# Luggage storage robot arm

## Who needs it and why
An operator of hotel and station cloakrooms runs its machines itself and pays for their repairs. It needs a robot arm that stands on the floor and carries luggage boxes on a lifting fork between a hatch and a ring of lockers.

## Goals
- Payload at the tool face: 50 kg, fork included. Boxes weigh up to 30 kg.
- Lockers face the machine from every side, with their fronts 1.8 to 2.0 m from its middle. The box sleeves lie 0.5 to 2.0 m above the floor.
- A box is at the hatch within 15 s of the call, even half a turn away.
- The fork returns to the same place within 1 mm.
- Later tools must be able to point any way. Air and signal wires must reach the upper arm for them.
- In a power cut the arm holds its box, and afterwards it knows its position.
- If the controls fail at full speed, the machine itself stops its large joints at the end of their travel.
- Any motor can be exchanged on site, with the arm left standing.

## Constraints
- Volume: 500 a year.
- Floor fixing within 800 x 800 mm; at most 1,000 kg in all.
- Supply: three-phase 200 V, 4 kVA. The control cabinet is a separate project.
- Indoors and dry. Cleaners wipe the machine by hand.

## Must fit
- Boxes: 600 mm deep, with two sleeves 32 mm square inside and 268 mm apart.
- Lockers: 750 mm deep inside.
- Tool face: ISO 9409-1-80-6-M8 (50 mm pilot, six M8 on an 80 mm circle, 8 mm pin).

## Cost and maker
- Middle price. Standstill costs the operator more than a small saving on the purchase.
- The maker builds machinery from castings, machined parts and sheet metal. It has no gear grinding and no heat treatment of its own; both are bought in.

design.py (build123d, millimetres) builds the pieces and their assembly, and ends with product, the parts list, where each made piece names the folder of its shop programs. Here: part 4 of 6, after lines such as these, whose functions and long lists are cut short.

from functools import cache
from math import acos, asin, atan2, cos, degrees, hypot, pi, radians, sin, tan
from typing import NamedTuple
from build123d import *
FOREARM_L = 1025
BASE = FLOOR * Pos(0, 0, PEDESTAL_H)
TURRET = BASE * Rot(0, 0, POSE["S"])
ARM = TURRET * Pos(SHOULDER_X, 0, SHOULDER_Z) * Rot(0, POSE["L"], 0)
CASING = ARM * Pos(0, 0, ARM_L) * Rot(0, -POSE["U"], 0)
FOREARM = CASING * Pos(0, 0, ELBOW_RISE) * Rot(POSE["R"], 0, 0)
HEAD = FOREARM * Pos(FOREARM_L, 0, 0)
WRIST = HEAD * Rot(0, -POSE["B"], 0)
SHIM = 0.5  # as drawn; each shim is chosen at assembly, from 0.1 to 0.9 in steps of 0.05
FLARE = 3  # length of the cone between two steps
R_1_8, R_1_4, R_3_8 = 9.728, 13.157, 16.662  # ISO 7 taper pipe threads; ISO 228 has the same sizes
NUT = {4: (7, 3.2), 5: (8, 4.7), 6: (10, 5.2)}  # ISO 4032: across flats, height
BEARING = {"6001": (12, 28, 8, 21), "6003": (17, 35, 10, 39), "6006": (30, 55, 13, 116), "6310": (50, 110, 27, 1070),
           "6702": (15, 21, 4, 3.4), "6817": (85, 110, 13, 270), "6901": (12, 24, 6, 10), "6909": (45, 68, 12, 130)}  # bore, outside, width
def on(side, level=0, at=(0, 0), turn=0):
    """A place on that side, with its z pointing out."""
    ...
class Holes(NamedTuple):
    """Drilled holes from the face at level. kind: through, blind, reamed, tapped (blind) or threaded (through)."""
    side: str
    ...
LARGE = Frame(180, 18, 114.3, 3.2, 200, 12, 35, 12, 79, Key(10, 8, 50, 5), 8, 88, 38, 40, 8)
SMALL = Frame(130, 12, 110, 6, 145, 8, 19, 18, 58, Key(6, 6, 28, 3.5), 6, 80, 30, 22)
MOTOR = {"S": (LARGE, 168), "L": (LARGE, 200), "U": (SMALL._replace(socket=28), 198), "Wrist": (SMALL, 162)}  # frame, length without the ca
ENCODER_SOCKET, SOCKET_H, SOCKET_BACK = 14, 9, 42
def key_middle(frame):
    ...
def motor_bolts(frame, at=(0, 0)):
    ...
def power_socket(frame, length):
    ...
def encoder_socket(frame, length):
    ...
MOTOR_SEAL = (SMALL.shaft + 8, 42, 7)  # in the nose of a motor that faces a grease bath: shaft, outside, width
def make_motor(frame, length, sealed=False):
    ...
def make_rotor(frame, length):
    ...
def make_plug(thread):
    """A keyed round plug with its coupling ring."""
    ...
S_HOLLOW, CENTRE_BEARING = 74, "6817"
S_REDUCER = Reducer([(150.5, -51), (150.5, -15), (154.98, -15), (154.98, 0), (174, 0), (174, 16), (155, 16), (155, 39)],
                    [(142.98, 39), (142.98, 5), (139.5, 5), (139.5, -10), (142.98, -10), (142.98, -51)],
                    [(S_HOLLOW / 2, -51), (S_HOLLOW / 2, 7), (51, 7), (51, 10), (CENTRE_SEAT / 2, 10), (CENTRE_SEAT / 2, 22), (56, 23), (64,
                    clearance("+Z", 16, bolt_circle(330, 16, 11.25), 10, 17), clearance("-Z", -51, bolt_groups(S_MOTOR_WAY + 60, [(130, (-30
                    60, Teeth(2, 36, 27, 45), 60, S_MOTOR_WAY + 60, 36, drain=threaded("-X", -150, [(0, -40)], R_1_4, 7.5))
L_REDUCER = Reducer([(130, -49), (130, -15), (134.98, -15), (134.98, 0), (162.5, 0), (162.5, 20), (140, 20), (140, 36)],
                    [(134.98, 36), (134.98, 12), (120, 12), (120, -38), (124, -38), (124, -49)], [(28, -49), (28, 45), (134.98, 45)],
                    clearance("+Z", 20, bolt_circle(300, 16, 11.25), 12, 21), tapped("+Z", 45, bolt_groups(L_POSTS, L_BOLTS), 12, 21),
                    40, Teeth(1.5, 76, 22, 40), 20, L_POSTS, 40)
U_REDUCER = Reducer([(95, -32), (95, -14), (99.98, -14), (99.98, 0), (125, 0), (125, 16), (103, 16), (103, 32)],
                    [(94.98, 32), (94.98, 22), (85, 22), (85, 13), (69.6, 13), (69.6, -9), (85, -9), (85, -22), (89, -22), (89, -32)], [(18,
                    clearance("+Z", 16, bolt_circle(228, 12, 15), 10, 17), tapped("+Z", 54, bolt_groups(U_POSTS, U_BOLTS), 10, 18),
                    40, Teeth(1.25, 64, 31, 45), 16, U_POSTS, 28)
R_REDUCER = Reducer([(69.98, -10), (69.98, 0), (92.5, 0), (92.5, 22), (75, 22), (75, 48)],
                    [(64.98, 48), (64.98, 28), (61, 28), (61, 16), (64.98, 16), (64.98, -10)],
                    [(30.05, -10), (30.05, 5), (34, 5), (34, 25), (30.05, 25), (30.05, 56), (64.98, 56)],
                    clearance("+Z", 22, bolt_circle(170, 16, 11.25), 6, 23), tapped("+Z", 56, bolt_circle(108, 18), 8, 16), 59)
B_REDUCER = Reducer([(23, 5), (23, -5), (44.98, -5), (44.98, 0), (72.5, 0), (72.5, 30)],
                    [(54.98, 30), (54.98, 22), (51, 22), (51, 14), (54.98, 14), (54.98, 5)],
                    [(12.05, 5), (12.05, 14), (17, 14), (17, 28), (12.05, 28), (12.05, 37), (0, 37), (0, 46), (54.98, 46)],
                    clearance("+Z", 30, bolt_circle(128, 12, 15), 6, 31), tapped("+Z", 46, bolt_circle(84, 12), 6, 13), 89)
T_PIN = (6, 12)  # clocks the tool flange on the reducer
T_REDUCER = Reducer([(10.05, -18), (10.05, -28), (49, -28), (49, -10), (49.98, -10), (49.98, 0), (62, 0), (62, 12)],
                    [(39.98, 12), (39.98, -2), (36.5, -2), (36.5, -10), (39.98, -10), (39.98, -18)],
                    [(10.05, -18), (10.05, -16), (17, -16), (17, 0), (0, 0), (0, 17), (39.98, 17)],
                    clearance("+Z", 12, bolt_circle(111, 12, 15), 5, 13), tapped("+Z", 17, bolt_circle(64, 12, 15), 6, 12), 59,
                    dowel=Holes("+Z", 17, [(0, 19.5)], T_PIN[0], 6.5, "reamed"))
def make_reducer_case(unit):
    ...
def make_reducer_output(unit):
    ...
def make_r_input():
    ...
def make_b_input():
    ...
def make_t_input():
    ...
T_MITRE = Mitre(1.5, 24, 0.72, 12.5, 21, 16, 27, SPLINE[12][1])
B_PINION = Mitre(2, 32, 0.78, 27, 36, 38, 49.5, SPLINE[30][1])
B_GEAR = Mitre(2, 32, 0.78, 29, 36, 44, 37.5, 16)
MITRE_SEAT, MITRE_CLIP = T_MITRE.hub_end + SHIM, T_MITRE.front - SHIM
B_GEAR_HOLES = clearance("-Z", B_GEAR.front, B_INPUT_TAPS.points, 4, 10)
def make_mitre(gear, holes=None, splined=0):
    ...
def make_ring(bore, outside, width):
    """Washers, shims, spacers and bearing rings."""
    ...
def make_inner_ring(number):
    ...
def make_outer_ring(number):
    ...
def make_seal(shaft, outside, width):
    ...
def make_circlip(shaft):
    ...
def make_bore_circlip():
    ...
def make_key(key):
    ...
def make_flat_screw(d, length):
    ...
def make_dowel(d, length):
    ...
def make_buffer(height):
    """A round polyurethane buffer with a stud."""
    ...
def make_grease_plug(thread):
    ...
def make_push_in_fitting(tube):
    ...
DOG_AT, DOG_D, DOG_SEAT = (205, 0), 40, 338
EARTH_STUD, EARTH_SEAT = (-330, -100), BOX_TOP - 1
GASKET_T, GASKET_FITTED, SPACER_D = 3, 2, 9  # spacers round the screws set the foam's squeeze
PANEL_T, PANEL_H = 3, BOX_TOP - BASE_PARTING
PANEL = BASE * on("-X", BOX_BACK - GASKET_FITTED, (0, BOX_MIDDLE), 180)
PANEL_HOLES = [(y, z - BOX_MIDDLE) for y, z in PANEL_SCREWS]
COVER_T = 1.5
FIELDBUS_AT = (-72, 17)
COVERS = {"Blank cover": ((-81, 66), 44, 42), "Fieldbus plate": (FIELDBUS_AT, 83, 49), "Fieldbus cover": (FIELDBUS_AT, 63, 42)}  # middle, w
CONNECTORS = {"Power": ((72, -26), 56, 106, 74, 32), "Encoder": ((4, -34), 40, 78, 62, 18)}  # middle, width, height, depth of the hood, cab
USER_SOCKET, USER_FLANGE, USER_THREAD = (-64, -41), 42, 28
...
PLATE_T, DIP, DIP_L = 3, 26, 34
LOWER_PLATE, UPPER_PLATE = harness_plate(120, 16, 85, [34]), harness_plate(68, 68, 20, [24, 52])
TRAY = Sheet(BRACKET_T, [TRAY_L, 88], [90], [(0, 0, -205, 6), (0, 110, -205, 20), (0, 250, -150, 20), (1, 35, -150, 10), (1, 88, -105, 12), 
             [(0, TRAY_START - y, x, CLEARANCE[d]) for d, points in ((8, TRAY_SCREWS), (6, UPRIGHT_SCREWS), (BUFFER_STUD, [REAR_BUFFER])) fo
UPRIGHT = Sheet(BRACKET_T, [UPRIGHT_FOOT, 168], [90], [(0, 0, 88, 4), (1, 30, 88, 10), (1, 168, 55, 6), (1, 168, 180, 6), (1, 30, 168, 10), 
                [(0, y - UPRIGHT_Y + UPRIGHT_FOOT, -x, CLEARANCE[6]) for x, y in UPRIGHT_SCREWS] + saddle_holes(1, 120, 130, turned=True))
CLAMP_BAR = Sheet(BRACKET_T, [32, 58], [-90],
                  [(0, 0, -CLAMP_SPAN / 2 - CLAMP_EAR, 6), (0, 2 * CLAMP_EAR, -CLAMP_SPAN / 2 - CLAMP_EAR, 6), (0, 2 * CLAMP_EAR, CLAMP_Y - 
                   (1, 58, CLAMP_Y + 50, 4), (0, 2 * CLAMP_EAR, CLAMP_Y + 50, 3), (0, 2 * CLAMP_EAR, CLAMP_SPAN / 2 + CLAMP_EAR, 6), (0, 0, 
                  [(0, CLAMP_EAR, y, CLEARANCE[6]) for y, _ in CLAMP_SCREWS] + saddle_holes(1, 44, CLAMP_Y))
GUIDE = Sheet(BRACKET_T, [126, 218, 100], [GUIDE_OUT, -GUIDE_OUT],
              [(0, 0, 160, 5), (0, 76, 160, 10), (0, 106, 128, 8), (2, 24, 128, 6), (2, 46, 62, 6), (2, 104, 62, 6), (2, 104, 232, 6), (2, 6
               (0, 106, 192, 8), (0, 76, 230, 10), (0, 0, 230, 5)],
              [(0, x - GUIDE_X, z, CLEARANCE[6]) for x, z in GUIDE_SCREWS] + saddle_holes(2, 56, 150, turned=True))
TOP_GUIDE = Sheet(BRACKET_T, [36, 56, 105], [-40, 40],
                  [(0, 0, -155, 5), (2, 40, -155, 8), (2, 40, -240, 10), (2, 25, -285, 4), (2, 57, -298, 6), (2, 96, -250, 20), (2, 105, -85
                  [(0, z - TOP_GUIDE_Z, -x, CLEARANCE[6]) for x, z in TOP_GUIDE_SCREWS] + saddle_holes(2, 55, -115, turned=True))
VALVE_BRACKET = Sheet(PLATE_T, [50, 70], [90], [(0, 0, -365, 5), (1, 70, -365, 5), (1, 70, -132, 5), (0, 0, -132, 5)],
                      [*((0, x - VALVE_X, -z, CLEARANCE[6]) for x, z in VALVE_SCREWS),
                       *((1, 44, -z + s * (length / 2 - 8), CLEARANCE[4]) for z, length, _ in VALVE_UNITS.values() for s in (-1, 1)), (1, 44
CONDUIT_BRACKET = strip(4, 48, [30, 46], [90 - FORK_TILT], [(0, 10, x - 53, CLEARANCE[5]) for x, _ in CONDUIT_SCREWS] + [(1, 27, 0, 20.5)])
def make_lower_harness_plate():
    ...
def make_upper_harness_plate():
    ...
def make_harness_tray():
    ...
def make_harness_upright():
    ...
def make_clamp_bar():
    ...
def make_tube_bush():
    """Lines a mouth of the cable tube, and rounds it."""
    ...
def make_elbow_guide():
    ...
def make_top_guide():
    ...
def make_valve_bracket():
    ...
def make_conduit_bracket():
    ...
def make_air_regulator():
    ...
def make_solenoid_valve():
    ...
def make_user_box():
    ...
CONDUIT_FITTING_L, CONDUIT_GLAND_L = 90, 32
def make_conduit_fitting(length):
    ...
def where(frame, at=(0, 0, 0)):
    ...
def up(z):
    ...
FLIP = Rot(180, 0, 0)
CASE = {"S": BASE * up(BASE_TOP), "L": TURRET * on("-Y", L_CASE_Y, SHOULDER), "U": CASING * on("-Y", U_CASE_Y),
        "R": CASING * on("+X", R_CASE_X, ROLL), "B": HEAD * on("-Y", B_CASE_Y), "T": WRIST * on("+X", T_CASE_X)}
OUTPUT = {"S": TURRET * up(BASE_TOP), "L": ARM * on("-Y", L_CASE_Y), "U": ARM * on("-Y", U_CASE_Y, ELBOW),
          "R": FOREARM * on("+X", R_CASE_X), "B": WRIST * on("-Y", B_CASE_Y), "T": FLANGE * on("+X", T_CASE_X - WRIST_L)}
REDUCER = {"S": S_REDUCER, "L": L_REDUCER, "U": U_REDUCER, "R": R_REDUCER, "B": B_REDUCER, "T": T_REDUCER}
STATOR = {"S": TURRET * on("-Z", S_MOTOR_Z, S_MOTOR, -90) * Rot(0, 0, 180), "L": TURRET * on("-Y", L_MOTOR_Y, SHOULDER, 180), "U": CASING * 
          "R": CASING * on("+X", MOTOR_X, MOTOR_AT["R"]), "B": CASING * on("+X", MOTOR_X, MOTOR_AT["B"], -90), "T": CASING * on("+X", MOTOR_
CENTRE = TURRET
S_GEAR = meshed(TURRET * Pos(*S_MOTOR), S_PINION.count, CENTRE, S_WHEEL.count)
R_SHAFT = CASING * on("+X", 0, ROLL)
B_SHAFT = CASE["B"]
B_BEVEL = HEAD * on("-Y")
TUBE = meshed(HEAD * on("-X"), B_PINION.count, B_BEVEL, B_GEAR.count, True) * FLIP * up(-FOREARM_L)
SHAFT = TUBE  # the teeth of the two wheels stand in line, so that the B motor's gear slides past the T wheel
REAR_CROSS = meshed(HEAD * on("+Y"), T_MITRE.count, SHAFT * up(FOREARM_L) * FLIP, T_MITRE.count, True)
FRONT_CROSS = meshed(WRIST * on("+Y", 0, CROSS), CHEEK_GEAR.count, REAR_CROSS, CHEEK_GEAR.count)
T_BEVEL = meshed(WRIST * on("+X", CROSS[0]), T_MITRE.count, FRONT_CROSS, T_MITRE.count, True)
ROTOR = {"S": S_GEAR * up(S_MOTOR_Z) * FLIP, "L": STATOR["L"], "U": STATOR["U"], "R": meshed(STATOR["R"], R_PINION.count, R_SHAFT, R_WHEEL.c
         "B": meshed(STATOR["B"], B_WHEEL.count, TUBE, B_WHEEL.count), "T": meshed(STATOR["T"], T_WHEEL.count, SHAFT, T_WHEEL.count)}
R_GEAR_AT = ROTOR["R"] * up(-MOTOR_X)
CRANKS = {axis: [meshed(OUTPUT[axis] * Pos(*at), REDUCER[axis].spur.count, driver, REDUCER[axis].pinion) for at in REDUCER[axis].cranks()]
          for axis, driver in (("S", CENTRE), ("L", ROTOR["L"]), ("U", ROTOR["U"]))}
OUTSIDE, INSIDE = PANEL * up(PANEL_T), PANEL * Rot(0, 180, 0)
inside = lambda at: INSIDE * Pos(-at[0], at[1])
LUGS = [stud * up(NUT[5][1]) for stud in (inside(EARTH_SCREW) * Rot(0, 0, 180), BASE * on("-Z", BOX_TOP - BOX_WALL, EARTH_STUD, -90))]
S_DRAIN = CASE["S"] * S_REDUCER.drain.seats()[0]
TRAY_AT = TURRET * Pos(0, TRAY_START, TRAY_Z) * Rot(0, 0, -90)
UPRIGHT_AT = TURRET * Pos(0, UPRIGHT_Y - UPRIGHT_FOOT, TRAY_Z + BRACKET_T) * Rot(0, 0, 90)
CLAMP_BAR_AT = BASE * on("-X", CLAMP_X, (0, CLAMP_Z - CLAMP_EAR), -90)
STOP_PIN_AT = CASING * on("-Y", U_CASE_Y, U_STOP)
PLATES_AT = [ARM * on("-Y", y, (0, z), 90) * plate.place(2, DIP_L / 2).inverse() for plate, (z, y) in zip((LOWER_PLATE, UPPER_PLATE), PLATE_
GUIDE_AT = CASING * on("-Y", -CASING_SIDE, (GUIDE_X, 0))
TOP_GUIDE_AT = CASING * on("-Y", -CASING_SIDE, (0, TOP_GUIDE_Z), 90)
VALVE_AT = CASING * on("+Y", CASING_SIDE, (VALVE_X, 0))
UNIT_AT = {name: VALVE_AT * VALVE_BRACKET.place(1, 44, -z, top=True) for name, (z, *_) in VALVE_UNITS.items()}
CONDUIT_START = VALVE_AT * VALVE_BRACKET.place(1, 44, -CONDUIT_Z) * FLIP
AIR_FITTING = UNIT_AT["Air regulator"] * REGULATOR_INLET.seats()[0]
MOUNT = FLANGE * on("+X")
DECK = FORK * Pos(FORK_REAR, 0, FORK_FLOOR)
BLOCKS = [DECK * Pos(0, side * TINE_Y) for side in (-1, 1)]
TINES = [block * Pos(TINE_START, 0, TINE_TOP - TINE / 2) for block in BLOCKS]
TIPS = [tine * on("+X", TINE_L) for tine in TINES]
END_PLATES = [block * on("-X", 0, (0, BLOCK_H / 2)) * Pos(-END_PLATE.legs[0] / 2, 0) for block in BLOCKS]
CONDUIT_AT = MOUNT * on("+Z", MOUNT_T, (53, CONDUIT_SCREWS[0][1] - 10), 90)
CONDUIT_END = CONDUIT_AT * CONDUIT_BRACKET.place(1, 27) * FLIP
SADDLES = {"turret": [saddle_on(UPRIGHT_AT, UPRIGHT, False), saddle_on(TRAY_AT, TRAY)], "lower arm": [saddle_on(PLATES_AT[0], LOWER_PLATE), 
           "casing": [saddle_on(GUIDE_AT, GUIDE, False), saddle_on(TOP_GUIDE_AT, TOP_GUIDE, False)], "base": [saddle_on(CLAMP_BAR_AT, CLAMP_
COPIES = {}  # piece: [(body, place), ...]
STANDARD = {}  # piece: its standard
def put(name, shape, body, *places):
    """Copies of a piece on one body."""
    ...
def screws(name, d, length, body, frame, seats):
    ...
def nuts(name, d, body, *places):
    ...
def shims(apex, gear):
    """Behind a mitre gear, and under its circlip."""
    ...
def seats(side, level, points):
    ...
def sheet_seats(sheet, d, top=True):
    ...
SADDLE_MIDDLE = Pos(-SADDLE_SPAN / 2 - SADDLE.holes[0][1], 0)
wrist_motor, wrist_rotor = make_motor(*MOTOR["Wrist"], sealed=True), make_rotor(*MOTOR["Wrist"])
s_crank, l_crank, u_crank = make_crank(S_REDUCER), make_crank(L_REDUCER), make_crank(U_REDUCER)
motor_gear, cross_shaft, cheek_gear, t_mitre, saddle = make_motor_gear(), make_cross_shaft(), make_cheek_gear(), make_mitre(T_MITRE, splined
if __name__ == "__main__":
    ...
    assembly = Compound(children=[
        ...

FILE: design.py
        *put("Panel gasket", make_panel_gasket(), "base", PANEL * up(-GASKET_FITTED)),  # Panel gasket
        *put("Gasket spacer", make_ring(5.3, SPACER_D, GASKET_FITTED), "base", *(PANEL * s for s in seats("+Z", -GASKET_FITTED, PANEL_HOLES))),  # Gasket spacer
        *put("Panel", make_panel(), "base", PANEL),  # Panel
        *screws("Panel screw", 5, 12, "base", OUTSIDE, seats("+Z", 0, PANEL_HOLES)),  # Panel screw
        *put("Blank cover", make_blank_cover(), "base", OUTSIDE * Pos(*COVERS["Blank cover"][0]) * Pos(-BLANK_COVER.legs[0] / 2, 0)),  # Blank cover
        *put("Fieldbus plate", make_fieldbus_plate(), "base", OUTSIDE),  # Fieldbus plate
        *put("Fieldbus cover", make_fieldbus_cover(), "base", OUTSIDE * Pos(*FIELDBUS_AT, PANEL_T) * Pos(-FIELDBUS_COVER.legs[0] / 2, 0)),  # Fieldbus cover
        *screws("Cover screw", 3, 5, "base", OUTSIDE, seats("+Z", COVER_T, cover_screws("Blank cover")) + FIELDBUS_TAPS.seats(COVER_T)),  # Cover screw
        *screws("Fieldbus plate screw", 3, 6, "base", OUTSIDE, seats("+Z", PANEL_T, cover_screws("Fieldbus plate"))),  # Fieldbus plate screw
        *put("Power socket", make_heavy_socket("Power"), "base", OUTSIDE * Pos(*CONNECTORS["Power"][0])),  # Power socket
        *put("Power hood", make_heavy_hood("Power"), "base", OUTSIDE * Pos(*CONNECTORS["Power"][0])),  # Power hood
        *put("Encoder socket", make_heavy_socket("Encoder"), "base", OUTSIDE * Pos(*CONNECTORS["Encoder"][0])),  # Encoder socket
        *put("Encoder hood", make_heavy_hood("Encoder"), "base", OUTSIDE * Pos(*CONNECTORS["Encoder"][0])),  # Encoder hood
        *screws("Socket screw", 4, 12, "base", OUTSIDE, seats("+Z", SOCKET_FLANGE, SOCKET_SCREWS)),  # Socket screw
        *nuts("Socket nut", 4, "base", *(inside(p) for p in SOCKET_SCREWS)),  # Socket nut
        *put("User socket", make_user_socket(), "base", OUTSIDE * Pos(*USER_SOCKET)),  # User socket
        *put("User plug", make_plug(USER_THREAD), "base", OUTSIDE * Pos(*USER_SOCKET, SOCKET_FLANGE)),  # User plug
        *screws("User socket screw", 3, 8, "base", OUTSIDE, seats("+Z", SOCKET_FLANGE, USER_SCREWS)),  # User socket screw
        *put("Air inlet", make_union(AIR_HOSE), "base", OUTSIDE * Pos(*AIR_INLET)),  # Air inlet
        *put("Air inlet nut", make_air_nut(), "base", inside(AIR_INLET)),  # Air inlet nut
        *put("Air plug", make_grease_plug(R_3_8), "base", OUTSIDE * Pos(*AIR_INLET, UNION_H)),  # Air plug
        *put("Grease outlet", make_union(GREASE_HOSE), "base", OUTSIDE * Pos(*GREASE_OUTLET)),  # Grease outlet
        *put("Grease outlet nut", make_air_nut(), "base", inside(GREASE_OUTLET)),  # Grease outlet nut
        *put("S drain plug", make_grease_plug(R_3_8), "base", OUTSIDE * Pos(*GREASE_OUTLET, UNION_H)),  # S drain plug
        *put("S drain fitting", make_push_in_fitting(GREASE_HOSE), "base", S_DRAIN),  # S drain fitting
        *screws("Panel earth screw", 5, 16, "base", OUTSIDE, seats("+Z", 0, [EARTH_SCREW])),  # Panel earth screw
        *screws("Base earth screw", 5, 25, "base", BASE, seats("+Z", EARTH_SEAT, [EARTH_STUD])),  # Base earth screw
        *put("Earth lug", make_lug_terminal(), "base", *LUGS),  # Earth lug
        *put("Earth lug sleeve", make_lug_sleeve(), "base", *LUGS),  # Earth lug sleeve
        *nuts("Earth nut", 5, "base", *(lug * up(z) for lug in LUGS for z in (-NUT[5][1], LUG_T))),  # Earth nut
        *put("Standoff", make_standoff(), "base", *(inside(BOARD_AT) * Pos(*p) for p in BOARD_HOLES)),  # Standoff
        *put("Battery board", make_battery_board(), "base", inside(BOARD_AT) * up(STANDOFF_H)),  # Battery board
        *screws("Board screw", 3, 6, "base", inside(BOARD_AT), seats("+Z", STANDOFF_H + BOARD_T, BOARD_HOLES)),  # Board screw
        *put("Battery pack", make_battery(), "base", inside(BATTERY_AT)),  # Battery pack
        *put("Battery strap", make_battery_strap(), "base", inside(BATTERY_AT) * Pos(-STRAP_SPAN / 2, 0)),  # Battery strap
        *screws("Strap screw", 3, 4, "base", inside(BATTERY_AT) * Pos(-STRAP_SPAN / 2, 0), sheet_seats(STRAP, 3)),  # Strap screw
        *put("S reducer case", make_reducer_case(S_REDUCER), "base", CASE["S"]),  # S reducer case
        *put("S reducer output", make_reducer_output(S_REDUCER), "turret", OUTPUT["S"]),  # S reducer output
        *put("S reducer crank", s_crank, "S crank 1", CRANKS["S"][0]),  # S reducer crank
        *put("S reducer crank", s_crank, "S crank 2", CRANKS["S"][1]),  # S reducer crank
        *put("S reducer crank", s_crank, "S crank 3", CRANKS["S"][2]),  # S reducer crank
        *screws("S case screw", 10, 35, "base", CASE["S"], S_REDUCER.case_holes.seats()),  # S case screw
        *screws("S output screw", 12, 120, "turret", OUTPUT["S"], S_REDUCER.output_holes.seats()),  # S output screw
        *put("Cable tube", make_cable_tube(), "turret", TURRET),  # Cable tube
        *put("Tube O-ring", make_o_ring(), "turret", TURRET * up(O_RING_Z)),  # Tube O-ring
        *put("Tube bush", make_tube_bush(), "turret", TURRET * up(CABLE_TUBE.start) * FLIP, TURRET * up(CABLE_TUBE.end)),  # Tube bush
        *put("Centre gear", make_centre_gear(), "centre gear", CENTRE),  # Centre gear
        *put("Centre wheel", make_centre_wheel(), "centre gear", CENTRE),  # Centre wheel
        *put("Centre wheel key", make_key(WHEEL_KEY), "centre gear", CENTRE * WHEEL_KEY.place(WHEEL_SEAT, WHEEL_KEY_Z)),  # Centre wheel key
        *put("Centre bearing inner ring", make_inner_ring(CENTRE_BEARING), "centre gear", *(CENTRE * up(z) for z in CENTRE_BEARINGS)),  # Centre bearing inner ring
        *put("Centre bearing outer ring", make_outer_ring(CENTRE_BEARING), "turret", *(CENTRE * up(z) for z in CENTRE_BEARINGS)),  # Centre bearing outer ring
        *put("Turret", make_turret(), "turret", TURRET),  # Turret
        *put("Stop dog", make_stop_dog(), "turret", TURRET * Pos(*DOG_AT)),  # Stop dog
        *screws("Dog screw", 12, 130, "turret", TURRET, [on("-Z", STOP_DOG.start, DOG_AT)]),  # Dog screw
        *put("Motor base", make_motor_base(), "turret", TURRET * Pos(*S_MOTOR)),  # Motor base
        *screws("Motor base screw", 6, 30, "turret", TURRET * Pos(*S_MOTOR), MOTOR_BASE_HOLES[1].seats()),  # Motor base screw
        *put("S input gear", make_s_input_gear(), "S rotor", S_GEAR),  # S input gear
        *put("S gear bearing inner ring", make_inner_ring("6310"), "S rotor", S_GEAR * up(S_BEARING_Z)),  # S gear bearing inner ring
        *put("S gear bearing outer ring", make_outer_ring("6310"), "turret", S_GEAR * up(S_BEARING_Z)),  # S gear bearing outer ring
        *put("S gear circlip", make_circlip(50), "S rotor", S_GEAR * up(S_BEARING_Z + BEARING["6310"][2])),  # S gear circlip
        *put("S seal", make_seal(50, 72, 12.5), "turret", S_GEAR * up(S_SEAL_Z + 12.5) * FLIP),  # S seal
        *screws("S gear screw", 8, 100, "S rotor", S_GEAR, [on("-Z", S_SCREW_Z)]),  # S gear screw
        *put("S motor", make_motor(*MOTOR["S"]), "turret", STATOR["S"]),  # S motor
        *put("S motor rotor", make_rotor(*MOTOR["S"]), "S rotor", ROTOR["S"]),  # S motor rotor
        *put("S motor key", make_key(LARGE.key), "S rotor", ROTOR["S"] * LARGE.key.place(LARGE.shaft, key_middle(LARGE))),  # S motor key
        *put("S power plug", make_plug(LARGE.socket), "turret", STATOR["S"] * power_socket(*MOTOR["S"])),  # S power plug
        *put("S encoder plug", make_plug(ENCODER_SOCKET), "turret", STATOR["S"] * encoder_socket(*MOTOR["S"])),  # S encoder plug
        *screws("S motor screw", 12, 55, "turret", TURRET, seats("+Z", S_MOTOR_Z + LARGE.flange, motor_bolts(LARGE, S_MOTOR)[:3])),  # S motor screw
        *put("S grease plug", make_grease_plug(R_1_4), "turret", TURRET * on("+Z", S_INLET_Z, S_INLET)),  # S grease plug
        *put("S exhaust plug", make_grease_plug(R_3_8), "turret", TURRET * on("+Y", S_EXHAUST_Y, S_EXHAUST)),  # S exhaust plug
        *put("L grease plug", make_grease_plug(R_1_4), "turret", *(TURRET * s for s in seats("+Y", 16, L_PORTS))),  # L grease plug
        *put("L reducer case", make_reducer_case(L_REDUCER), "turret", CASE["L"]),  # L reducer case
        *put("L reducer output", make_reducer_output(L_REDUCER), "lower arm", OUTPUT["L"]),  # L reducer output
        *put("L reducer crank", l_crank, "L crank 1", CRANKS["L"][0]),  # L reducer crank
        *put("L reducer crank", l_crank, "L crank 2", CRANKS["L"][1]),  # L reducer crank
        *put("L reducer crank", l_crank, "L crank 3", CRANKS["L"][2]),  # L reducer crank
        *screws("L case screw", 12, 40, "turret", CASE["L"], L_REDUCER.case_holes.seats()),  # L case screw
        *put("L seal", make_seal(50, 72, 8), "turret", TURRET * on("-Y", L_SEAL_Y + 8, SHOULDER)),  # L seal
        *put("L input gear", make_l_input_gear(), "L rotor", ROTOR["L"]),  # L input gear
        *screws("L gear screw", 8, 60, "L rotor", ROTOR["L"], [up(L_SCREW_Z)]),  # L gear screw
        *put("L motor", make_motor(*MOTOR["L"]), "turret", STATOR["L"]),  # L motor
        *put("L motor rotor", make_rotor(*MOTOR["L"]), "L rotor", ROTOR["L"]),  # L motor rotor
        *put("L motor key", make_key(LARGE.key), "L rotor", ROTOR["L"] * LARGE.key.place(LARGE.shaft, key_middle(LARGE))),  # L motor key
        *put("L power plug", make_plug(LARGE.socket), "turret", STATOR["L"] * power_socket(*MOTOR["L"])),  # L power plug
        *put("L encoder plug", make_plug(ENCODER_SOCKET), "turret", STATOR["L"] * encoder_socket(*MOTOR["L"])),  # L encoder plug
        *screws("L motor screw", 12, 35, "turret", STATOR["L"], seats("-Z", -LARGE.flange, motor_bolts(LARGE))),  # L motor screw
        *put("Lower arm", make_lower_arm(), "lower arm", ARM),  # Lower arm
        *screws("L output screw", 12, 50, "lower arm", ARM, ARM_BOLTS.seats()),  # L output screw
        *screws("U output screw", 10, 50, "lower arm", ARM, ELBOW_BOLTS.seats()),  # U output screw
        *put("Arm grease plug", make_grease_plug(R_1_4), "lower arm", *(ARM * on("-Y", level, at) for level, at, _ in ARM_PORTS)),  # Arm grease plug
        *put("Elbow casing", make_elbow_casing(), "casing", CASING),  # Elbow casing
        *put("Elbow stop pin", make_elbow_stop_pin(), "casing", STOP_PIN_AT),  # Elbow stop pin
        *put("Elbow buffer", make_elbow_buffer(), "casing", STOP_PIN_AT * up(FLARE)),  # Elbow buffer
        *screws("Stop pin screw", 10, 120, "casing", STOP_PIN_AT, [up(U_PIN_SCREW_Z)]),  # Stop pin screw
        *put("U reducer case", make_reducer_case(U_REDUCER), "casing", CASE["U"]),  # U reducer case
        *put("U reducer output", make_reducer_output(U_REDUCER), "lower arm", OUTPUT["U"]),  # U reducer output
        *put("U reducer crank", u_crank, "U crank 1", CRANKS["U"][0]),  # U reducer crank
        *put("U reducer crank", u_crank, "U crank 2", CRANKS["U"][1]),  # U reducer crank
        *put("U reducer crank", u_crank, "U crank 3", CRANKS["U"][2]),  # U reducer crank
        *screws("U case screw", 10, 35, "casing", CASE["U"], U_REDUCER.case_holes.seats()),  # U case screw
        *put("U seal", make_seal(30, 47, 7), "casing", CASING * on("-Y", U_SEAL_Y + 7)),  # U seal
        *put("U input gear", make_u_input_gear(), "U rotor", ROTOR["U"]),  # U input gear
        *screws("U gear screw", 6, 65, "U rotor", ROTOR["U"], [up(U_SCREW_Z)]),  # U gear screw
        *put("U motor", make_motor(*MOTOR["U"]), "casing", STATOR["U"]),  # U motor
        *put("U motor rotor", make_rotor(*MOTOR["U"]), "U rotor", ROTOR["U"]),  # U motor rotor
        *put("U motor key", make_key(SMALL.key), "U rotor", ROTOR["U"] * SMALL.key.place(SMALL.shaft, key_middle(SMALL))),  # U motor key
        *put("U power plug", make_plug(MOTOR["U"][0].socket), "casing", STATOR["U"] * power_socket(*MOTOR["U"])),  # U power plug
        *put("U encoder plug", make_plug(ENCODER_SOCKET), "casing", STATOR["U"] * encoder_socket(*MOTOR["U"])),  # U encoder plug
        *screws("U motor screw", 8, 25, "casing", STATOR["U"], seats("-Z", -SMALL.flange, motor_bolts(SMALL))),  # U motor screw
        *put("Casing grease plug", make_grease_plug(R_1_8), "casing", *(CASING * s for s in seats("+Y", CASING_SIDE, CASING_PORT)), CASING * on("+Y", U_PORT_Y, U_PORT)),  # Casing grease plug
        *put("R reducer case", make_reducer_case(R_REDUCER), "casing", CASE["R"]),  # R reducer case
        *put("R reducer output", make_reducer_output(R_REDUCER), "forearm", OUTPUT["R"]),  # R reducer output
        *screws("R case screw", 6, 35, "casing", CASE["R"], R_REDUCER.case_holes.seats()),  # R case screw
        *put("R reducer input", make_r_input(), "R input", CASE["R"]),  # R reducer input
        *put("R wheel", make_r_wheel(), "R input", R_SHAFT),  # R wheel
        *screws("R wheel screw", 5, 45, "R input", R_SHAFT, R_WHEEL_SCREWS.seats()),  # R wheel screw
        *put("R input gear", make_r_input_gear(), "R rotor", R_GEAR_AT),  # R input gear
        *put("R gear bearing inner ring", make_inner_ring("6003"), "R rotor", R_GEAR_AT * up(R_BEARING_X)),  # R gear bearing inner ring
        *put("R gear bearing outer ring", make_outer_ring("6003"), "casing", R_GEAR_AT * up(R_BEARING_X)),  # R gear bearing outer ring
        *put("R gear circlip", make_circlip(17), "R rotor", R_GEAR_AT * up(R_BEARING_X + 10)),  # R gear circlip
        *screws("R gear screw", 6, 50, "R rotor", R_GEAR_AT, [up(R_SCREW_X)]),  # R gear screw
        *put("R motor", wrist_motor, "casing", STATOR["R"]),  # R motor
        *put("R motor rotor", wrist_rotor, "R rotor", ROTOR["R"]),  # R motor rotor
        *put("R motor key", make_key(SMALL.key), "R rotor", ROTOR["R"] * SMALL.key.place(SMALL.shaft, key_middle(SMALL))),  # R motor key
        *put("R power plug", make_plug(SMALL.socket), "casing", STATOR["R"] * power_socket(*MOTOR["Wrist"])),  # R power plug
        *put("R encoder plug", make_plug(ENCODER_SOCKET), "casing", STATOR["R"] * encoder_socket(*MOTOR["Wrist"])),  # R encoder plug
        *screws("R motor screw", 8, 25, "casing", STATOR["R"], seats("-Z", -SMALL.flange, motor_bolts(SMALL)[1:])),  # R motor screw
        *put("Motor gear", motor_gear, "B rotor", ROTOR["B"] * up(SMALL.shoulder + MOTOR_GEAR_L) * FLIP),  # Motor gear
        *put("Motor gear", motor_gear, "T rotor", ROTOR["T"] * up(SMALL.shoulder)),  # Motor gear
        *put("B gear washer", make_ring(6.4, 28, 3), "B rotor", ROTOR["B"] * up(SMALL.shoulder + MOTOR_GEAR_L)),  # B gear washer
        *screws("B gear screw", 6, 16, "B rotor", ROTOR["B"], [up(SMALL.shoulder + MOTOR_GEAR_L + 3)]),  # B gear screw
        *put("B motor", wrist_motor, "casing", STATOR["B"]),  # B motor
        *put("B motor rotor", wrist_rotor, "B rotor", ROTOR["B"]),  # B motor rotor
        *put("B motor key", make_key(SMALL.key), "B rotor", ROTOR["B"] * SMALL.key.place(SMALL.shaft, key_middle(SMALL))),  # B motor key
        *put("B power plug", make_plug(SMALL.socket), "casing", STATOR["B"] * power_socket(*MOTOR["Wrist"])),  # B power plug
        *put("B encoder plug", make_plug(ENCODER_SOCKET), "casing", STATOR["B"] * encoder_socket(*MOTOR["Wrist"])),  # B encoder plug
        *screws("B motor screw", 8, 25, "casing", STATOR["B"], seats("-Z", -SMALL.flange, motor_bolts(SMALL))),  # B motor screw
        *put("T gear washer", make_ring(6.4, 28, 3), "T rotor", ROTOR["T"] * up(SMALL.shoulder + MOTOR_GEAR_L)),  # T gear washer
        *screws("T gear screw", 6, 16, "T rotor", ROTOR["T"], [up(SMALL.shoulder + MOTOR_GEAR_L + 3)]),  # T gear screw
        *put("T motor", wrist_motor, "casing", STATOR["T"]),  # T motor
        *put("T motor rotor", wrist_rotor, "T rotor", ROTOR["T"]),  # T motor rotor
        *put("T motor key", make_key(SMALL.key), "T rotor", ROTOR["T"] * SMALL.key.place(SMALL.shaft, key_middle(SMALL))),  # T motor key
        *put("T power plug", make_plug(SMALL.socket), "casing", STATOR["T"] * power_socket(*MOTOR["Wrist"])),  # T power plug

        *put("T encoder plug", make_plug(ENCODER_SOCKET), "casing", STATOR["T"] * encoder_socket(*MOTOR["Wrist"])),  # T encoder plug
        *screws("T motor screw", 8, 25, "casing", STATOR["T"], seats("-Z", -SMALL.flange, motor_bolts(SMALL))),  # T motor screw
        *put("Motor seal", make_seal(*MOTOR_SEAL), "casing", *(STATOR[axis] * up(SMALL.pilot_h - MOTOR_SEAL[2]) for axis in "RBT")),  # Motor seal
        *put("Drive tube", make_drive_tube(), "drive tube", TUBE),  # Drive tube
        *put("B wheel", make_b_wheel(), "drive tube", TUBE),  # B wheel
        *put("Wear sleeve", make_wear_sleeve(), "drive tube", TUBE * up(ROLL_FACE)),  # Wear sleeve
        *put("Tube circlip", make_circlip(30), "drive tube", *(TUBE * on("+Z" if way > 0 else "-Z", face) for face, way in TUBE_CLIPS)),  # Tube circlip
        *put("Rear tube bearing inner ring", make_inner_ring("6006"), "drive tube", TUBE * up(R_WHEEL.start)),  # Rear tube bearing inner ring
        *put("Rear tube bearing outer ring", make_outer_ring("6006"), "R input", TUBE * up(R_WHEEL.start)),  # Rear tube bearing outer ring
        *put("Front tube bearing inner ring", make_inner_ring("6006"), "drive tube", TUBE * up(FOREARM_L + HEAD_BEARING_X)),  # Front tube bearing inner ring
        *put("Front tube bearing outer ring", make_outer_ring("6006"), "forearm", TUBE * up(FOREARM_L + HEAD_BEARING_X)),  # Front tube bearing outer ring
        *put("Front bearing shim", make_ring(45, 54.9, SHIM), "forearm", HEAD * on("+X", HEAD_CLIP_X - SHIM)),  # Front bearing shim
        *put("Front bearing circlip", make_bore_circlip(), "forearm", HEAD * on("+X", HEAD_CLIP_X)),  # Front bearing circlip
        *put("Steady bearing inner ring", make_inner_ring("6702"), "drive shaft", SHAFT * up(STEADY_Z)),  # Steady bearing inner ring
        *put("Steady bearing outer ring", make_outer_ring("6702"), "drive tube", SHAFT * up(STEADY_Z)),  # Steady bearing outer ring
        *put("Steady ring", make_steady_ring(), "drive tube", SHAFT * up(STEADY_Z)),  # Steady ring
        *put("Steady circlip", make_circlip(SHAFT_D), "drive shaft", SHAFT * up(STEADY_Z) * FLIP, SHAFT * up(STEADY_Z + STEADY_W)),  # Steady circlip
        *put("Shaft bearing inner ring", make_inner_ring("6901"), "drive shaft", TUBE * up(SHAFT_SHOULDERS[0]) * FLIP, TUBE * up(SHAFT_SHOULDERS[1])),  # Shaft bearing inner ring
        *put("Shaft bearing outer ring", make_outer_ring("6901"), "drive tube", TUBE * up(SHAFT_SHOULDERS[0]) * FLIP, TUBE * up(SHAFT_SHOULDERS[1])),  # Shaft bearing outer ring
        *put("B mitre pinion", make_mitre(B_PINION, splined=30), "drive tube", TUBE * up(FOREARM_L) * FLIP),  # B mitre pinion
        *put("B pinion shim", make_ring(30.1, 37, SHIM), "drive tube", *shims(TUBE * up(FOREARM_L) * FLIP, B_PINION)),  # B pinion shim
        *put("Drive shaft", make_drive_shaft(), "drive shaft", SHAFT),  # Drive shaft
        *put("T wheel", make_t_wheel(), "drive shaft", SHAFT),  # T wheel
        *put("T wheel spacer", make_ring(12, 16, 1), "drive shaft", SHAFT * up(T_HUB_END)),  # T wheel spacer
        *put("T wheel circlip", make_circlip(12), "drive shaft", SHAFT * up(T_WHEEL.start) * FLIP),  # T wheel circlip
        *put("T mitre gear", t_mitre, "drive shaft", SHAFT * up(FOREARM_L) * FLIP),  # T mitre gear
        *put("Mitre shim", make_ring(12.1, 16, SHIM), "drive shaft", *shims(SHAFT * up(FOREARM_L) * FLIP, T_MITRE)),  # Mitre shim
        *put("Mitre circlip", make_circlip(12), "drive shaft", SHAFT * up(FOREARM_L) * FLIP * up(MITRE_CLIP) * FLIP),  # Mitre circlip
        *put("T mitre gear", t_mitre, "rear cross shaft", REAR_CROSS),  # T mitre gear
        *put("Mitre shim", make_ring(12.1, 16, SHIM), "rear cross shaft", *shims(REAR_CROSS, T_MITRE)),  # Mitre shim
        *put("Mitre circlip", make_circlip(12), "rear cross shaft", REAR_CROSS * up(MITRE_CLIP) * FLIP),  # Mitre circlip
        *put("T mitre gear", t_mitre, "front cross shaft", FRONT_CROSS),  # T mitre gear
        *put("Mitre shim", make_ring(12.1, 16, SHIM), "front cross shaft", *shims(FRONT_CROSS, T_MITRE)),  # Mitre shim
        *put("Mitre circlip", make_circlip(12), "front cross shaft", FRONT_CROSS * up(MITRE_CLIP) * FLIP),  # Mitre circlip
        *put("T mitre gear", t_mitre, "T input", T_BEVEL),  # T mitre gear
        *put("Mitre shim", make_ring(12.1, 16, SHIM), "T input", *shims(T_BEVEL, T_MITRE)),  # Mitre shim
        *put("Mitre circlip", make_circlip(12), "T input", T_BEVEL * up(MITRE_CLIP) * FLIP),  # Mitre circlip
        *put("Roll flange", make_roll_flange(), "forearm", FOREARM * on("+X")),  # Roll flange
        *screws("R output screw", 8, 25, "forearm", FOREARM * on("+X"), ROLL_SCREWS.seats()),  # R output screw
        *put("Roll seal", make_seal(*ROLL_SEAL), "forearm", FOREARM * on("-X", ROLL_WEB)),  # Roll seal
        *put("Forearm dowel", make_dowel(6, DOWEL_L), "forearm", FOREARM * on("+X", ROOT_X - DOWEL_L / 2, ROOT_DOWEL[0])),  # Forearm dowel
        *put("Forearm", make_forearm(), "forearm", HEAD),  # Forearm
        *screws("Forearm screw", 8, 85, "forearm", HEAD, seats("+X", ROOT + ROOT_L, ROOT_BOLTS)),  # Forearm screw
        *put("B grease plug", make_grease_plug(R_1_8), "forearm", *(HEAD * port.seats(-0.5)[0] for port in B_PORTS)),  # B grease plug
        *put("End cap", make_end_cap(), "forearm", HEAD * on("+X", HEAD_FRONT)),  # End cap
        *put("Bend housing", make_bend_housing(), "wrist", WRIST),  # Bend housing
        *put("T grease plug", make_grease_plug(R_1_8), "wrist", *(WRIST * port.seats(-2)[0] for port in T_PORTS)),  # T grease plug
        *put("B reducer case", make_reducer_case(B_REDUCER), "forearm", CASE["B"]),  # B reducer case
        *put("B reducer output", make_reducer_output(B_REDUCER), "wrist", OUTPUT["B"]),  # B reducer output
        *screws("B case screw", 6, 45, "forearm", CASE["B"], B_REDUCER.case_holes.seats()),  # B case screw
        *put("B reducer input", make_b_input(), "B input", B_SHAFT),  # B reducer input
        *put("B gear shim", make_ring(38, 44, SHIM), "B input", B_BEVEL * up(B_GEAR.hub_end)),  # B gear shim
        *put("B mitre gear", make_mitre(B_GEAR, holes=B_GEAR_HOLES), "B input", B_BEVEL),  # B mitre gear
        *screws("B mitre screw", 4, 16, "B input", B_BEVEL, B_GEAR_HOLES.seats()),  # B mitre screw
        *put("Side flange", make_side_flange(), "wrist", WRIST * on("-Y", RING_FACE)),  # Side flange
        *screws("Side ring screw", 6, 20, "wrist", WRIST * on("-Y", RING_FACE), SIDE_RING_SCREWS.seats()),  # Side ring screw
        *screws("B output screw", 6, 20, "wrist", WRIST * on("-Y", RING_FACE), SIDE_HUB_SCREWS.seats()),  # B output screw
        *put("Trunnion", make_trunnion(), "forearm", HEAD * on("+Y")),  # Trunnion
        *screws("Trunnion screw", 4, 10, "forearm", HEAD * on("+Y"), TRUNNION.cuts[0].seats()),  # Trunnion screw
        *put("Bend seal", make_seal(*BEND_SEAL), "wrist", WRIST * on("+Y", SUPPORT_Y - BEND_SEAL[2])),  # Bend seal
        *put("Support bearing inner ring", make_inner_ring("6909"), "forearm", HEAD * on("+Y", SUPPORT_Y)),  # Support bearing inner ring
        *put("Support bearing outer ring", make_outer_ring("6909"), "wrist", HEAD * on("+Y", SUPPORT_Y)),  # Support bearing outer ring
        *put("Bearing sleeve", make_bearing_sleeve(), "wrist", WRIST * on("+Y", 0, CROSS)),  # Bearing sleeve
        *screws("Sleeve screw", 4, 12, "wrist", WRIST * on("+Y", 0, CROSS), SLEEVE.cuts[0].seats()),  # Sleeve screw
        *put("Cross shaft", cross_shaft, "rear cross shaft", REAR_CROSS),  # Cross shaft
        *put("Cross bearing inner ring", make_inner_ring("6001"), "rear cross shaft", REAR_CROSS * up(SLEEVE_ENDS[0] + 8) * FLIP, REAR_CROSS * up(CHEEK_HUB - 8)),  # Cross bearing inner ring
        *put("Cross bearing outer ring", make_outer_ring("6001"), "forearm", REAR_CROSS * up(SLEEVE_ENDS[0] + 8) * FLIP, REAR_CROSS * up(CHEEK_HUB - 8)),  # Cross bearing outer ring
        *put("Cheek gear", cheek_gear, "rear cross shaft", REAR_CROSS),  # Cheek gear
        *put("Cheek circlip", make_circlip(12), "rear cross shaft", REAR_CROSS * up(CHEEK_GEAR.end)),  # Cheek circlip
        *put("Cross shaft", cross_shaft, "front cross shaft", FRONT_CROSS),  # Cross shaft
        *put("Cross bearing inner ring", make_inner_ring("6001"), "front cross shaft", FRONT_CROSS * up(SLEEVE_ENDS[0] + 8) * FLIP, FRONT_CROSS * up(CHEEK_HUB - 8)),  # Cross bearing inner ring
        *put("Cross bearing outer ring", make_outer_ring("6001"), "wrist", FRONT_CROSS * up(SLEEVE_ENDS[0] + 8) * FLIP, FRONT_CROSS * up(CHEEK_HUB - 8)),  # Cross bearing outer ring
        *put("Cheek gear", cheek_gear, "front cross shaft", FRONT_CROSS),  # Cheek gear
        *put("Cheek circlip", make_circlip(12), "front cross shaft", FRONT_CROSS * up(CHEEK_GEAR.end)),  # Cheek circlip
        *put("Gear cover", make_gear_cover(), "wrist", WRIST * on("+Y", CHEEK_FACE)),  # Gear cover
        *screws("Gear cover screw", 4, 12, "wrist", WRIST * on("+Y", CHEEK_FACE), GEAR_COVER_HOLES.seats()),  # Gear cover screw
        *put("Cheek grease plug", make_grease_plug(R_1_8), "wrist", *(WRIST * on("+Y", CHEEK_FACE) * s for s in CHEEK_PORTS.seats())),  # Cheek grease plug
        *put("T reducer case", make_reducer_case(T_REDUCER), "wrist", CASE["T"]),  # T reducer case
        *put("T reducer output", make_reducer_output(T_REDUCER), "fork", OUTPUT["T"]),  # T reducer output
        *screws("T case screw", 5, 25, "wrist", CASE["T"], T_REDUCER.case_holes.seats()),  # T case screw
        *put("T reducer input", make_t_input(), "T input", T_BEVEL * up(-T_APEX)),  # T reducer input
        *put("Tool flange", make_tool_flange(), "fork", MOUNT),  # Tool flange
        *screws("T output screw", 6, 16, "fork", MOUNT, TOOL_FLANGE_SCREWS.seats()),  # T output screw
        *put("Flange dowel", make_dowel(*T_PIN), "fork", OUTPUT["T"] * T_REDUCER.dowel.seats(-T_REDUCER.dowel.depth)[0]),  # Flange dowel
        *put("Tool dowel", make_dowel(*TOOL_PIN), "fork", MOUNT * Pos(*TOOL_DOWEL[0], -TOOL_PIN[1] / 2)),  # Tool dowel
        *put("Fork mount", make_fork_mount(), "fork", MOUNT),  # Fork mount
        *screws("Mount bolt", 8, 20, "fork", MOUNT, MOUNT_BOLTS.seats()),  # Mount bolt
        *put("Fork gusset", make_fork_gusset(), "fork", *(DECK * on("-Y", side * GUSSET_Y + GUSSET_T / 2) for side in (-1, 1))),  # Fork gusset
        *screws("Gusset screw", 6, 30, "fork", MOUNT, MOUNT_SCREWS.seats()),  # Gusset screw
        *put("Fork plate", make_fork_plate(), "fork", DECK * up(-FORK_T)),  # Fork plate
        *put("Fork screw", make_flat_screw(6, 25), "fork", *(DECK * up(-FORK_T) * s for s in FORK_SCREWS.seats())),  # Fork screw
        *put("Tine block", make_tine_block(), "fork", *BLOCKS),  # Tine block
        *put("Tine", make_tine(), "fork", *TINES),  # Tine
        *put("Tine nose", make_tine_nose(), "fork", *(tine * Pos(TINE_NOSE_X, 0, TINE / 2) for tine in TINES)),  # Tine nose
        *screws("Tine screw", 6, 35, "fork", Location(), [tine * s for tine in TINES for s in TINE_HOLES.seats()]),  # Tine screw
        *put("Tine core", make_tine_core(), "fork", *(tine * Rot(-90 * side, 0, 0) for side, tine in zip((-1, 1), TINES))),  # Tine core
        *put("Tine tip", make_tine_tip(), "fork", *TIPS),  # Tine tip
        *put("Tip screw", make_flat_screw(4, 8), "fork", *(tine * TIP_SCREW.seats()[0] for tine in TINES)),  # Tip screw
        *put("Box sensor", make_sensor(), "fork", *(tip * up(TIP_L - 2) for tip in TIPS)),  # Box sensor
        *put("Block end plate", make_block_end_plate(), "fork", *END_PLATES),  # Block end plate
        *screws("End plate screw", 3, 8, "fork", Location(), [plate * s for plate in END_PLATES for s in sheet_seats(END_PLATE, 3)]),  # End plate screw
        *put("Junction box", make_junction_box(), "fork", DECK * Pos(*JUNCTION_AT)),  # Junction box
        *put("Conduit bracket", make_conduit_bracket(), "fork", CONDUIT_AT),  # Conduit bracket
        *screws("Conduit bracket screw", 5, 12, "fork", CONDUIT_AT, sheet_seats(CONDUIT_BRACKET, 5)),  # Conduit bracket screw
        *put("Conduit fitting", make_conduit_fitting(CONDUIT_FITTING_L), "fork", CONDUIT_END),  # Conduit fitting
        *put("Conduit nut", make_air_nut(), "fork", CONDUIT_END * up(-CONDUIT_BRACKET.t) * FLIP),  # Conduit nut
        *put("Harness tray", make_harness_tray(), "turret", TRAY_AT),  # Harness tray
        *put("L buffer", make_buffer(L_BUFFER_H), "turret", TURRET * Pos(*REAR_BUFFER, TRAY_Z + BRACKET_T), TURRET * FRONT_BUFFER),  # L buffer
        *screws("Harness tray screw", 8, 16, "turret", TRAY_AT, sheet_seats(TRAY, 8)),  # Harness tray screw
        *put("Harness upright", make_harness_upright(), "turret", UPRIGHT_AT),  # Harness upright
        *screws("Harness upright screw", 6, 16, "turret", UPRIGHT_AT, sheet_seats(UPRIGHT, 6)),  # Harness upright screw
        *put("Lower harness plate", make_lower_harness_plate(), "lower arm", PLATES_AT[0]),  # Lower harness plate
        *screws("Lower harness plate screw", 6, 12, "lower arm", PLATES_AT[0], sheet_seats(LOWER_PLATE, 6)),  # Lower harness plate screw
        *put("Upper harness plate", make_upper_harness_plate(), "lower arm", PLATES_AT[1]),  # Upper harness plate
        *screws("Upper harness plate screw", 6, 12, "lower arm", PLATES_AT[1], sheet_seats(UPPER_PLATE, 6)),  # Upper harness plate screw
        *put("Elbow guide", make_elbow_guide(), "casing", GUIDE_AT),  # Elbow guide
        *screws("Elbow guide screw", 6, 16, "casing", GUIDE_AT, sheet_seats(GUIDE, 6)),  # Elbow guide screw
        *put("Top guide", make_top_guide(), "casing", TOP_GUIDE_AT),  # Top guide
        *screws("Top guide screw", 6, 16, "casing", TOP_GUIDE_AT, sheet_seats(TOP_GUIDE, 6)),  # Top guide screw
        *put("Valve bracket", make_valve_bracket(), "casing", VALVE_AT),  # Valve bracket
        *screws("Valve bracket screw", 6, 12, "casing", VALVE_AT, sheet_seats(VALVE_BRACKET, 6)),  # Valve bracket screw
        *nuts("Harness upright nut", 6, "turret", *(TRAY_AT * s for s in sheet_seats(TRAY, 6, False))),  # Harness upright nut
        *put("Conduit gland", make_conduit_fitting(CONDUIT_GLAND_L), "casing", CONDUIT_START),  # Conduit gland
        *put("Gland nut", make_air_nut(), "casing", CONDUIT_START * up(-VALVE_BRACKET.t) * FLIP),  # Gland nut
        *put("Air regulator", make_air_regulator(), "casing", UNIT_AT["Air regulator"]),  # Air regulator
        *put("Air fitting", make_push_in_fitting(AIR_HOSE), "casing", AIR_FITTING),  # Air fitting
        *put("Solenoid valve", make_solenoid_valve(), "casing", UNIT_AT["Solenoid valve"]),  # Solenoid valve
        *put("User box", make_user_box(), "casing", UNIT_AT["User box"]),  # User box
        *screws("Air service screw", 4, 10, "casing", VALVE_AT, sheet_seats(VALVE_BRACKET, 4, False)),  # Air service screw
        *put("Saddle", saddle, "turret", *(s * SADDLE_MIDDLE for s in SADDLES["turret"])),  # Saddle
        *screws("Saddle screw", 5, 12, "turret", Location(), [s * SADDLE_MIDDLE * h for s in SADDLES["turret"] for h in sheet_seats(SADDLE, 5)]),  # Saddle screw
        *nuts("Saddle nut", 5, "turret", *(s * SADDLE_MIDDLE * h * up(BRACKET_T) for s in SADDLES["turret"] for h in sheet_seats(SADDLE, 5, False))),  # Saddle nut
        *put("Saddle", saddle, "lower arm", *(s * SADDLE_MIDDLE for s in SADDLES["lower arm"])),  # Saddle
        *screws("Saddle screw", 5, 12, "lower arm", Location(), [s * SADDLE_MIDDLE * h for s in SADDLES["lower arm"] for h in sheet_seats(SADDLE, 5)]),  # Saddle screw
        *nuts("Saddle nut", 5, "lower arm", *(s * SADDLE_MIDDLE * h * up(PLATE_T) for s in SADDLES["lower arm"] for h in sheet_seats(SADDLE, 5, False))),  # Saddle nut
        *put("Saddle", saddle, "casing", *(s * SADDLE_MIDDLE for s in SADDLES["casing"])),  # Saddle
        *screws("Saddle screw", 5, 12, "casing", Location(), [s * SADDLE_MIDDLE * h for s in SADDLES["casing"] for h in sheet_seats(SADDLE, 5)]),  # Saddle screw
        *nuts("Saddle nut", 5, "casing", *(s * SADDLE_MIDDLE * h * up(BRACKET_T) for s in SADDLES["casing"] for h in sheet_seats(SADDLE, 5, False))),  # Saddle nut
        *put("Clamp bar", make_clamp_bar(), "base", CLAMP_BAR_AT),  # Clamp bar
        *screws("Clamp bar screw", 6, 16, "base", CLAMP_BAR_AT, sheet_seats(CLAMP_BAR, 6)),  # Clamp bar screw
        *put("Saddle", saddle, "base", *(s * SADDLE_MIDDLE for s in SADDLES["base"])),  # Saddle
        *screws("Saddle screw", 5, 12, "base", Location(), [s * SADDLE_MIDDLE * h for s in SADDLES["base"] for h in sheet_seats(SADDLE, 5)]),  # Saddle screw
        *nuts("Saddle nut", 5, "base", *(s * SADDLE_MIDDLE * h * up(BRACKET_T) for s in SADDLES["base"] for h in sheet_seats(SADDLE, 5, False))),  # Saddle nut
    ])

    # ================================================================ product
    def copies(*pieces, body=None):
        """Names of all copies of these pieces, or of those on one body."""
        return [f"{piece}-{k + 1}" for piece in pieces for k, (owner, _) in enumerate(COPIES[piece]) if body in (None, owner)]

    def place_of(copy):
        piece, _, number = copy.rpartition("-")
        return COPIES[piece][int(number) - 1][1]

    def made(name, material, finish, *cuts):
        threads = [t for cut in cuts if isinstance(cut, Holes) and cut.kind in ("tapped", "threaded") for t in cut.threads()]
        return {name: {"folder": name.lower().replace(" ", "_"), "material": material, "finish": finish, **({"threads": threads} if threads else {})}}

    def bought(name, sold_as, finish="bright steel", grams=None, material="alloy steel", threads=(), **more):
        return {name: {"bought": sold_as, "material": material, "finish": finish, **({"grams": grams} if grams else {}), **({"threads": list(threads)} if threads else {}), **more}}

    def thread(d, pitch, length, place=Location(), male=True):
        return {"male": male, "d": d, "pitch": pitch, "from": where(place), "to": where(place, (0, 0, length))}

    def bearing(name, number):
        bore, outside, width, grams = BEARING[number]
        sold_as = f"BEARING {number}" if number in ("6001", "6003", "6901") else f"deep groove ball bearing {number}-2RS, {bore} x {outside} x {width}"
        return bought(f"{name} inner ring", sold_as, grams=0.35 * grams, material="bearing steel") | bought(f"{name} outer ring", sold_as, grams=0.65 * grams, material="bearing steel")

    WHITE, BLACK, GREY, ZINC, STEEL = "#f1f2f5 paint", "#17171a paint", "#aab2c0 paint", "zinc steel", "bright steel"
    IRON, CAST_ALLOY, GEAR_STEEL, SHEET, PLATE, BILLET = "cast iron", "aluminium A356", "case-hardening steel 16MnCr5", "steel DC01", "mild steel S235", "aluminium 6061-T6"
    DUCTILE = "ductile iron"  # GJS-500-7 for base and turret, which take the blow of the S stop: the root of a lug then sees 360 MPa, and yields locally without breaking
    # kW, rated and peak N m, kg
    SERVO = {"S": (2.9, 18.6, 45.1, 16.5), "L": (3.7, 23.5, 58.8, 21), "U": (1.3, 8.3, 23.3, 9.2), "R": (0.85, 5.4, 14.2, 7.5), "B": (0.85, 5.4, 14.2, 7.5), "T": (0.85, 5.4, 14.2, 7.5)}
    # Windings, in N m per A. At each axis's top speed the back-EMF between lines is 148 V on S, 181 on L, 179 on U and 183 at most on the wrist, of the supply's 200.
    # Top speed is for light moves: under its rated torque a motor runs for good at 1,500 rpm.
    WINDING = {"S": 0.78, "L": 0.66, "U": 0.62, "R": 0.77, "B": 0.77, "T": 0.77}
    PLUG_POLES = {40: "92 A a phase on two poles of 46 A, earth and brake pair", 28: "50 A, 6 poles", 22: "30 A, 6 poles"}
    # name, grams of case and output
    REDUCER_NAME = {"S": ("two-stage cycloidal reducer, hollow, size 200", 9000, 41000), "L": ("two-stage cycloidal reducer, size 320", 9000, 27000),
                    "U": ("two-stage cycloidal reducer, size 125", 6600, 10800), "R": ("cycloidal reducer, hollow input, 59 to 1", 3300, 5000),
                    "B": ("cycloidal reducer, 89 to 1", 1900, 2500), "T": ("cycloidal reducer, 59 to 1", 1500, 1000)}
    REDUCER_RATING = {"S": 1960, "L": 3140, "U": 1225, "R": 540, "B": 400, "T": 250}  # N m; 2.5 times that when speeding up
    CRANK_GRAMS = {"S": 1250, "L": 2100, "U": 880}
    RATIO = {"S": S_REDUCER.ratio * S_REDUCER.spur.count / S_REDUCER.pinion * S_WHEEL.count / S_PINION.count,
             **{axis: 1 + REDUCER[axis].ratio * REDUCER[axis].spur.count / REDUCER[axis].pinion for axis in "LU"},
             "R": R_REDUCER.ratio * R_WHEEL.count / R_PINION.count, "B": B_REDUCER.ratio, "T": T_REDUCER.ratio}
    EFFICIENCY = {"S": 0.83, "L": 0.85, "U": 0.85, "R": 0.8, "B": 0.75, "T": 0.7}
    SPEED = {"S": 180, "L": 178, "U": 178, "R": 250, "B": 250, "T": 360}

    pieces = {name: {"bought": standard, "finish": "blackened steel" if name == "Base bolt" else ZINC} for name, standard in STANDARD.items()}
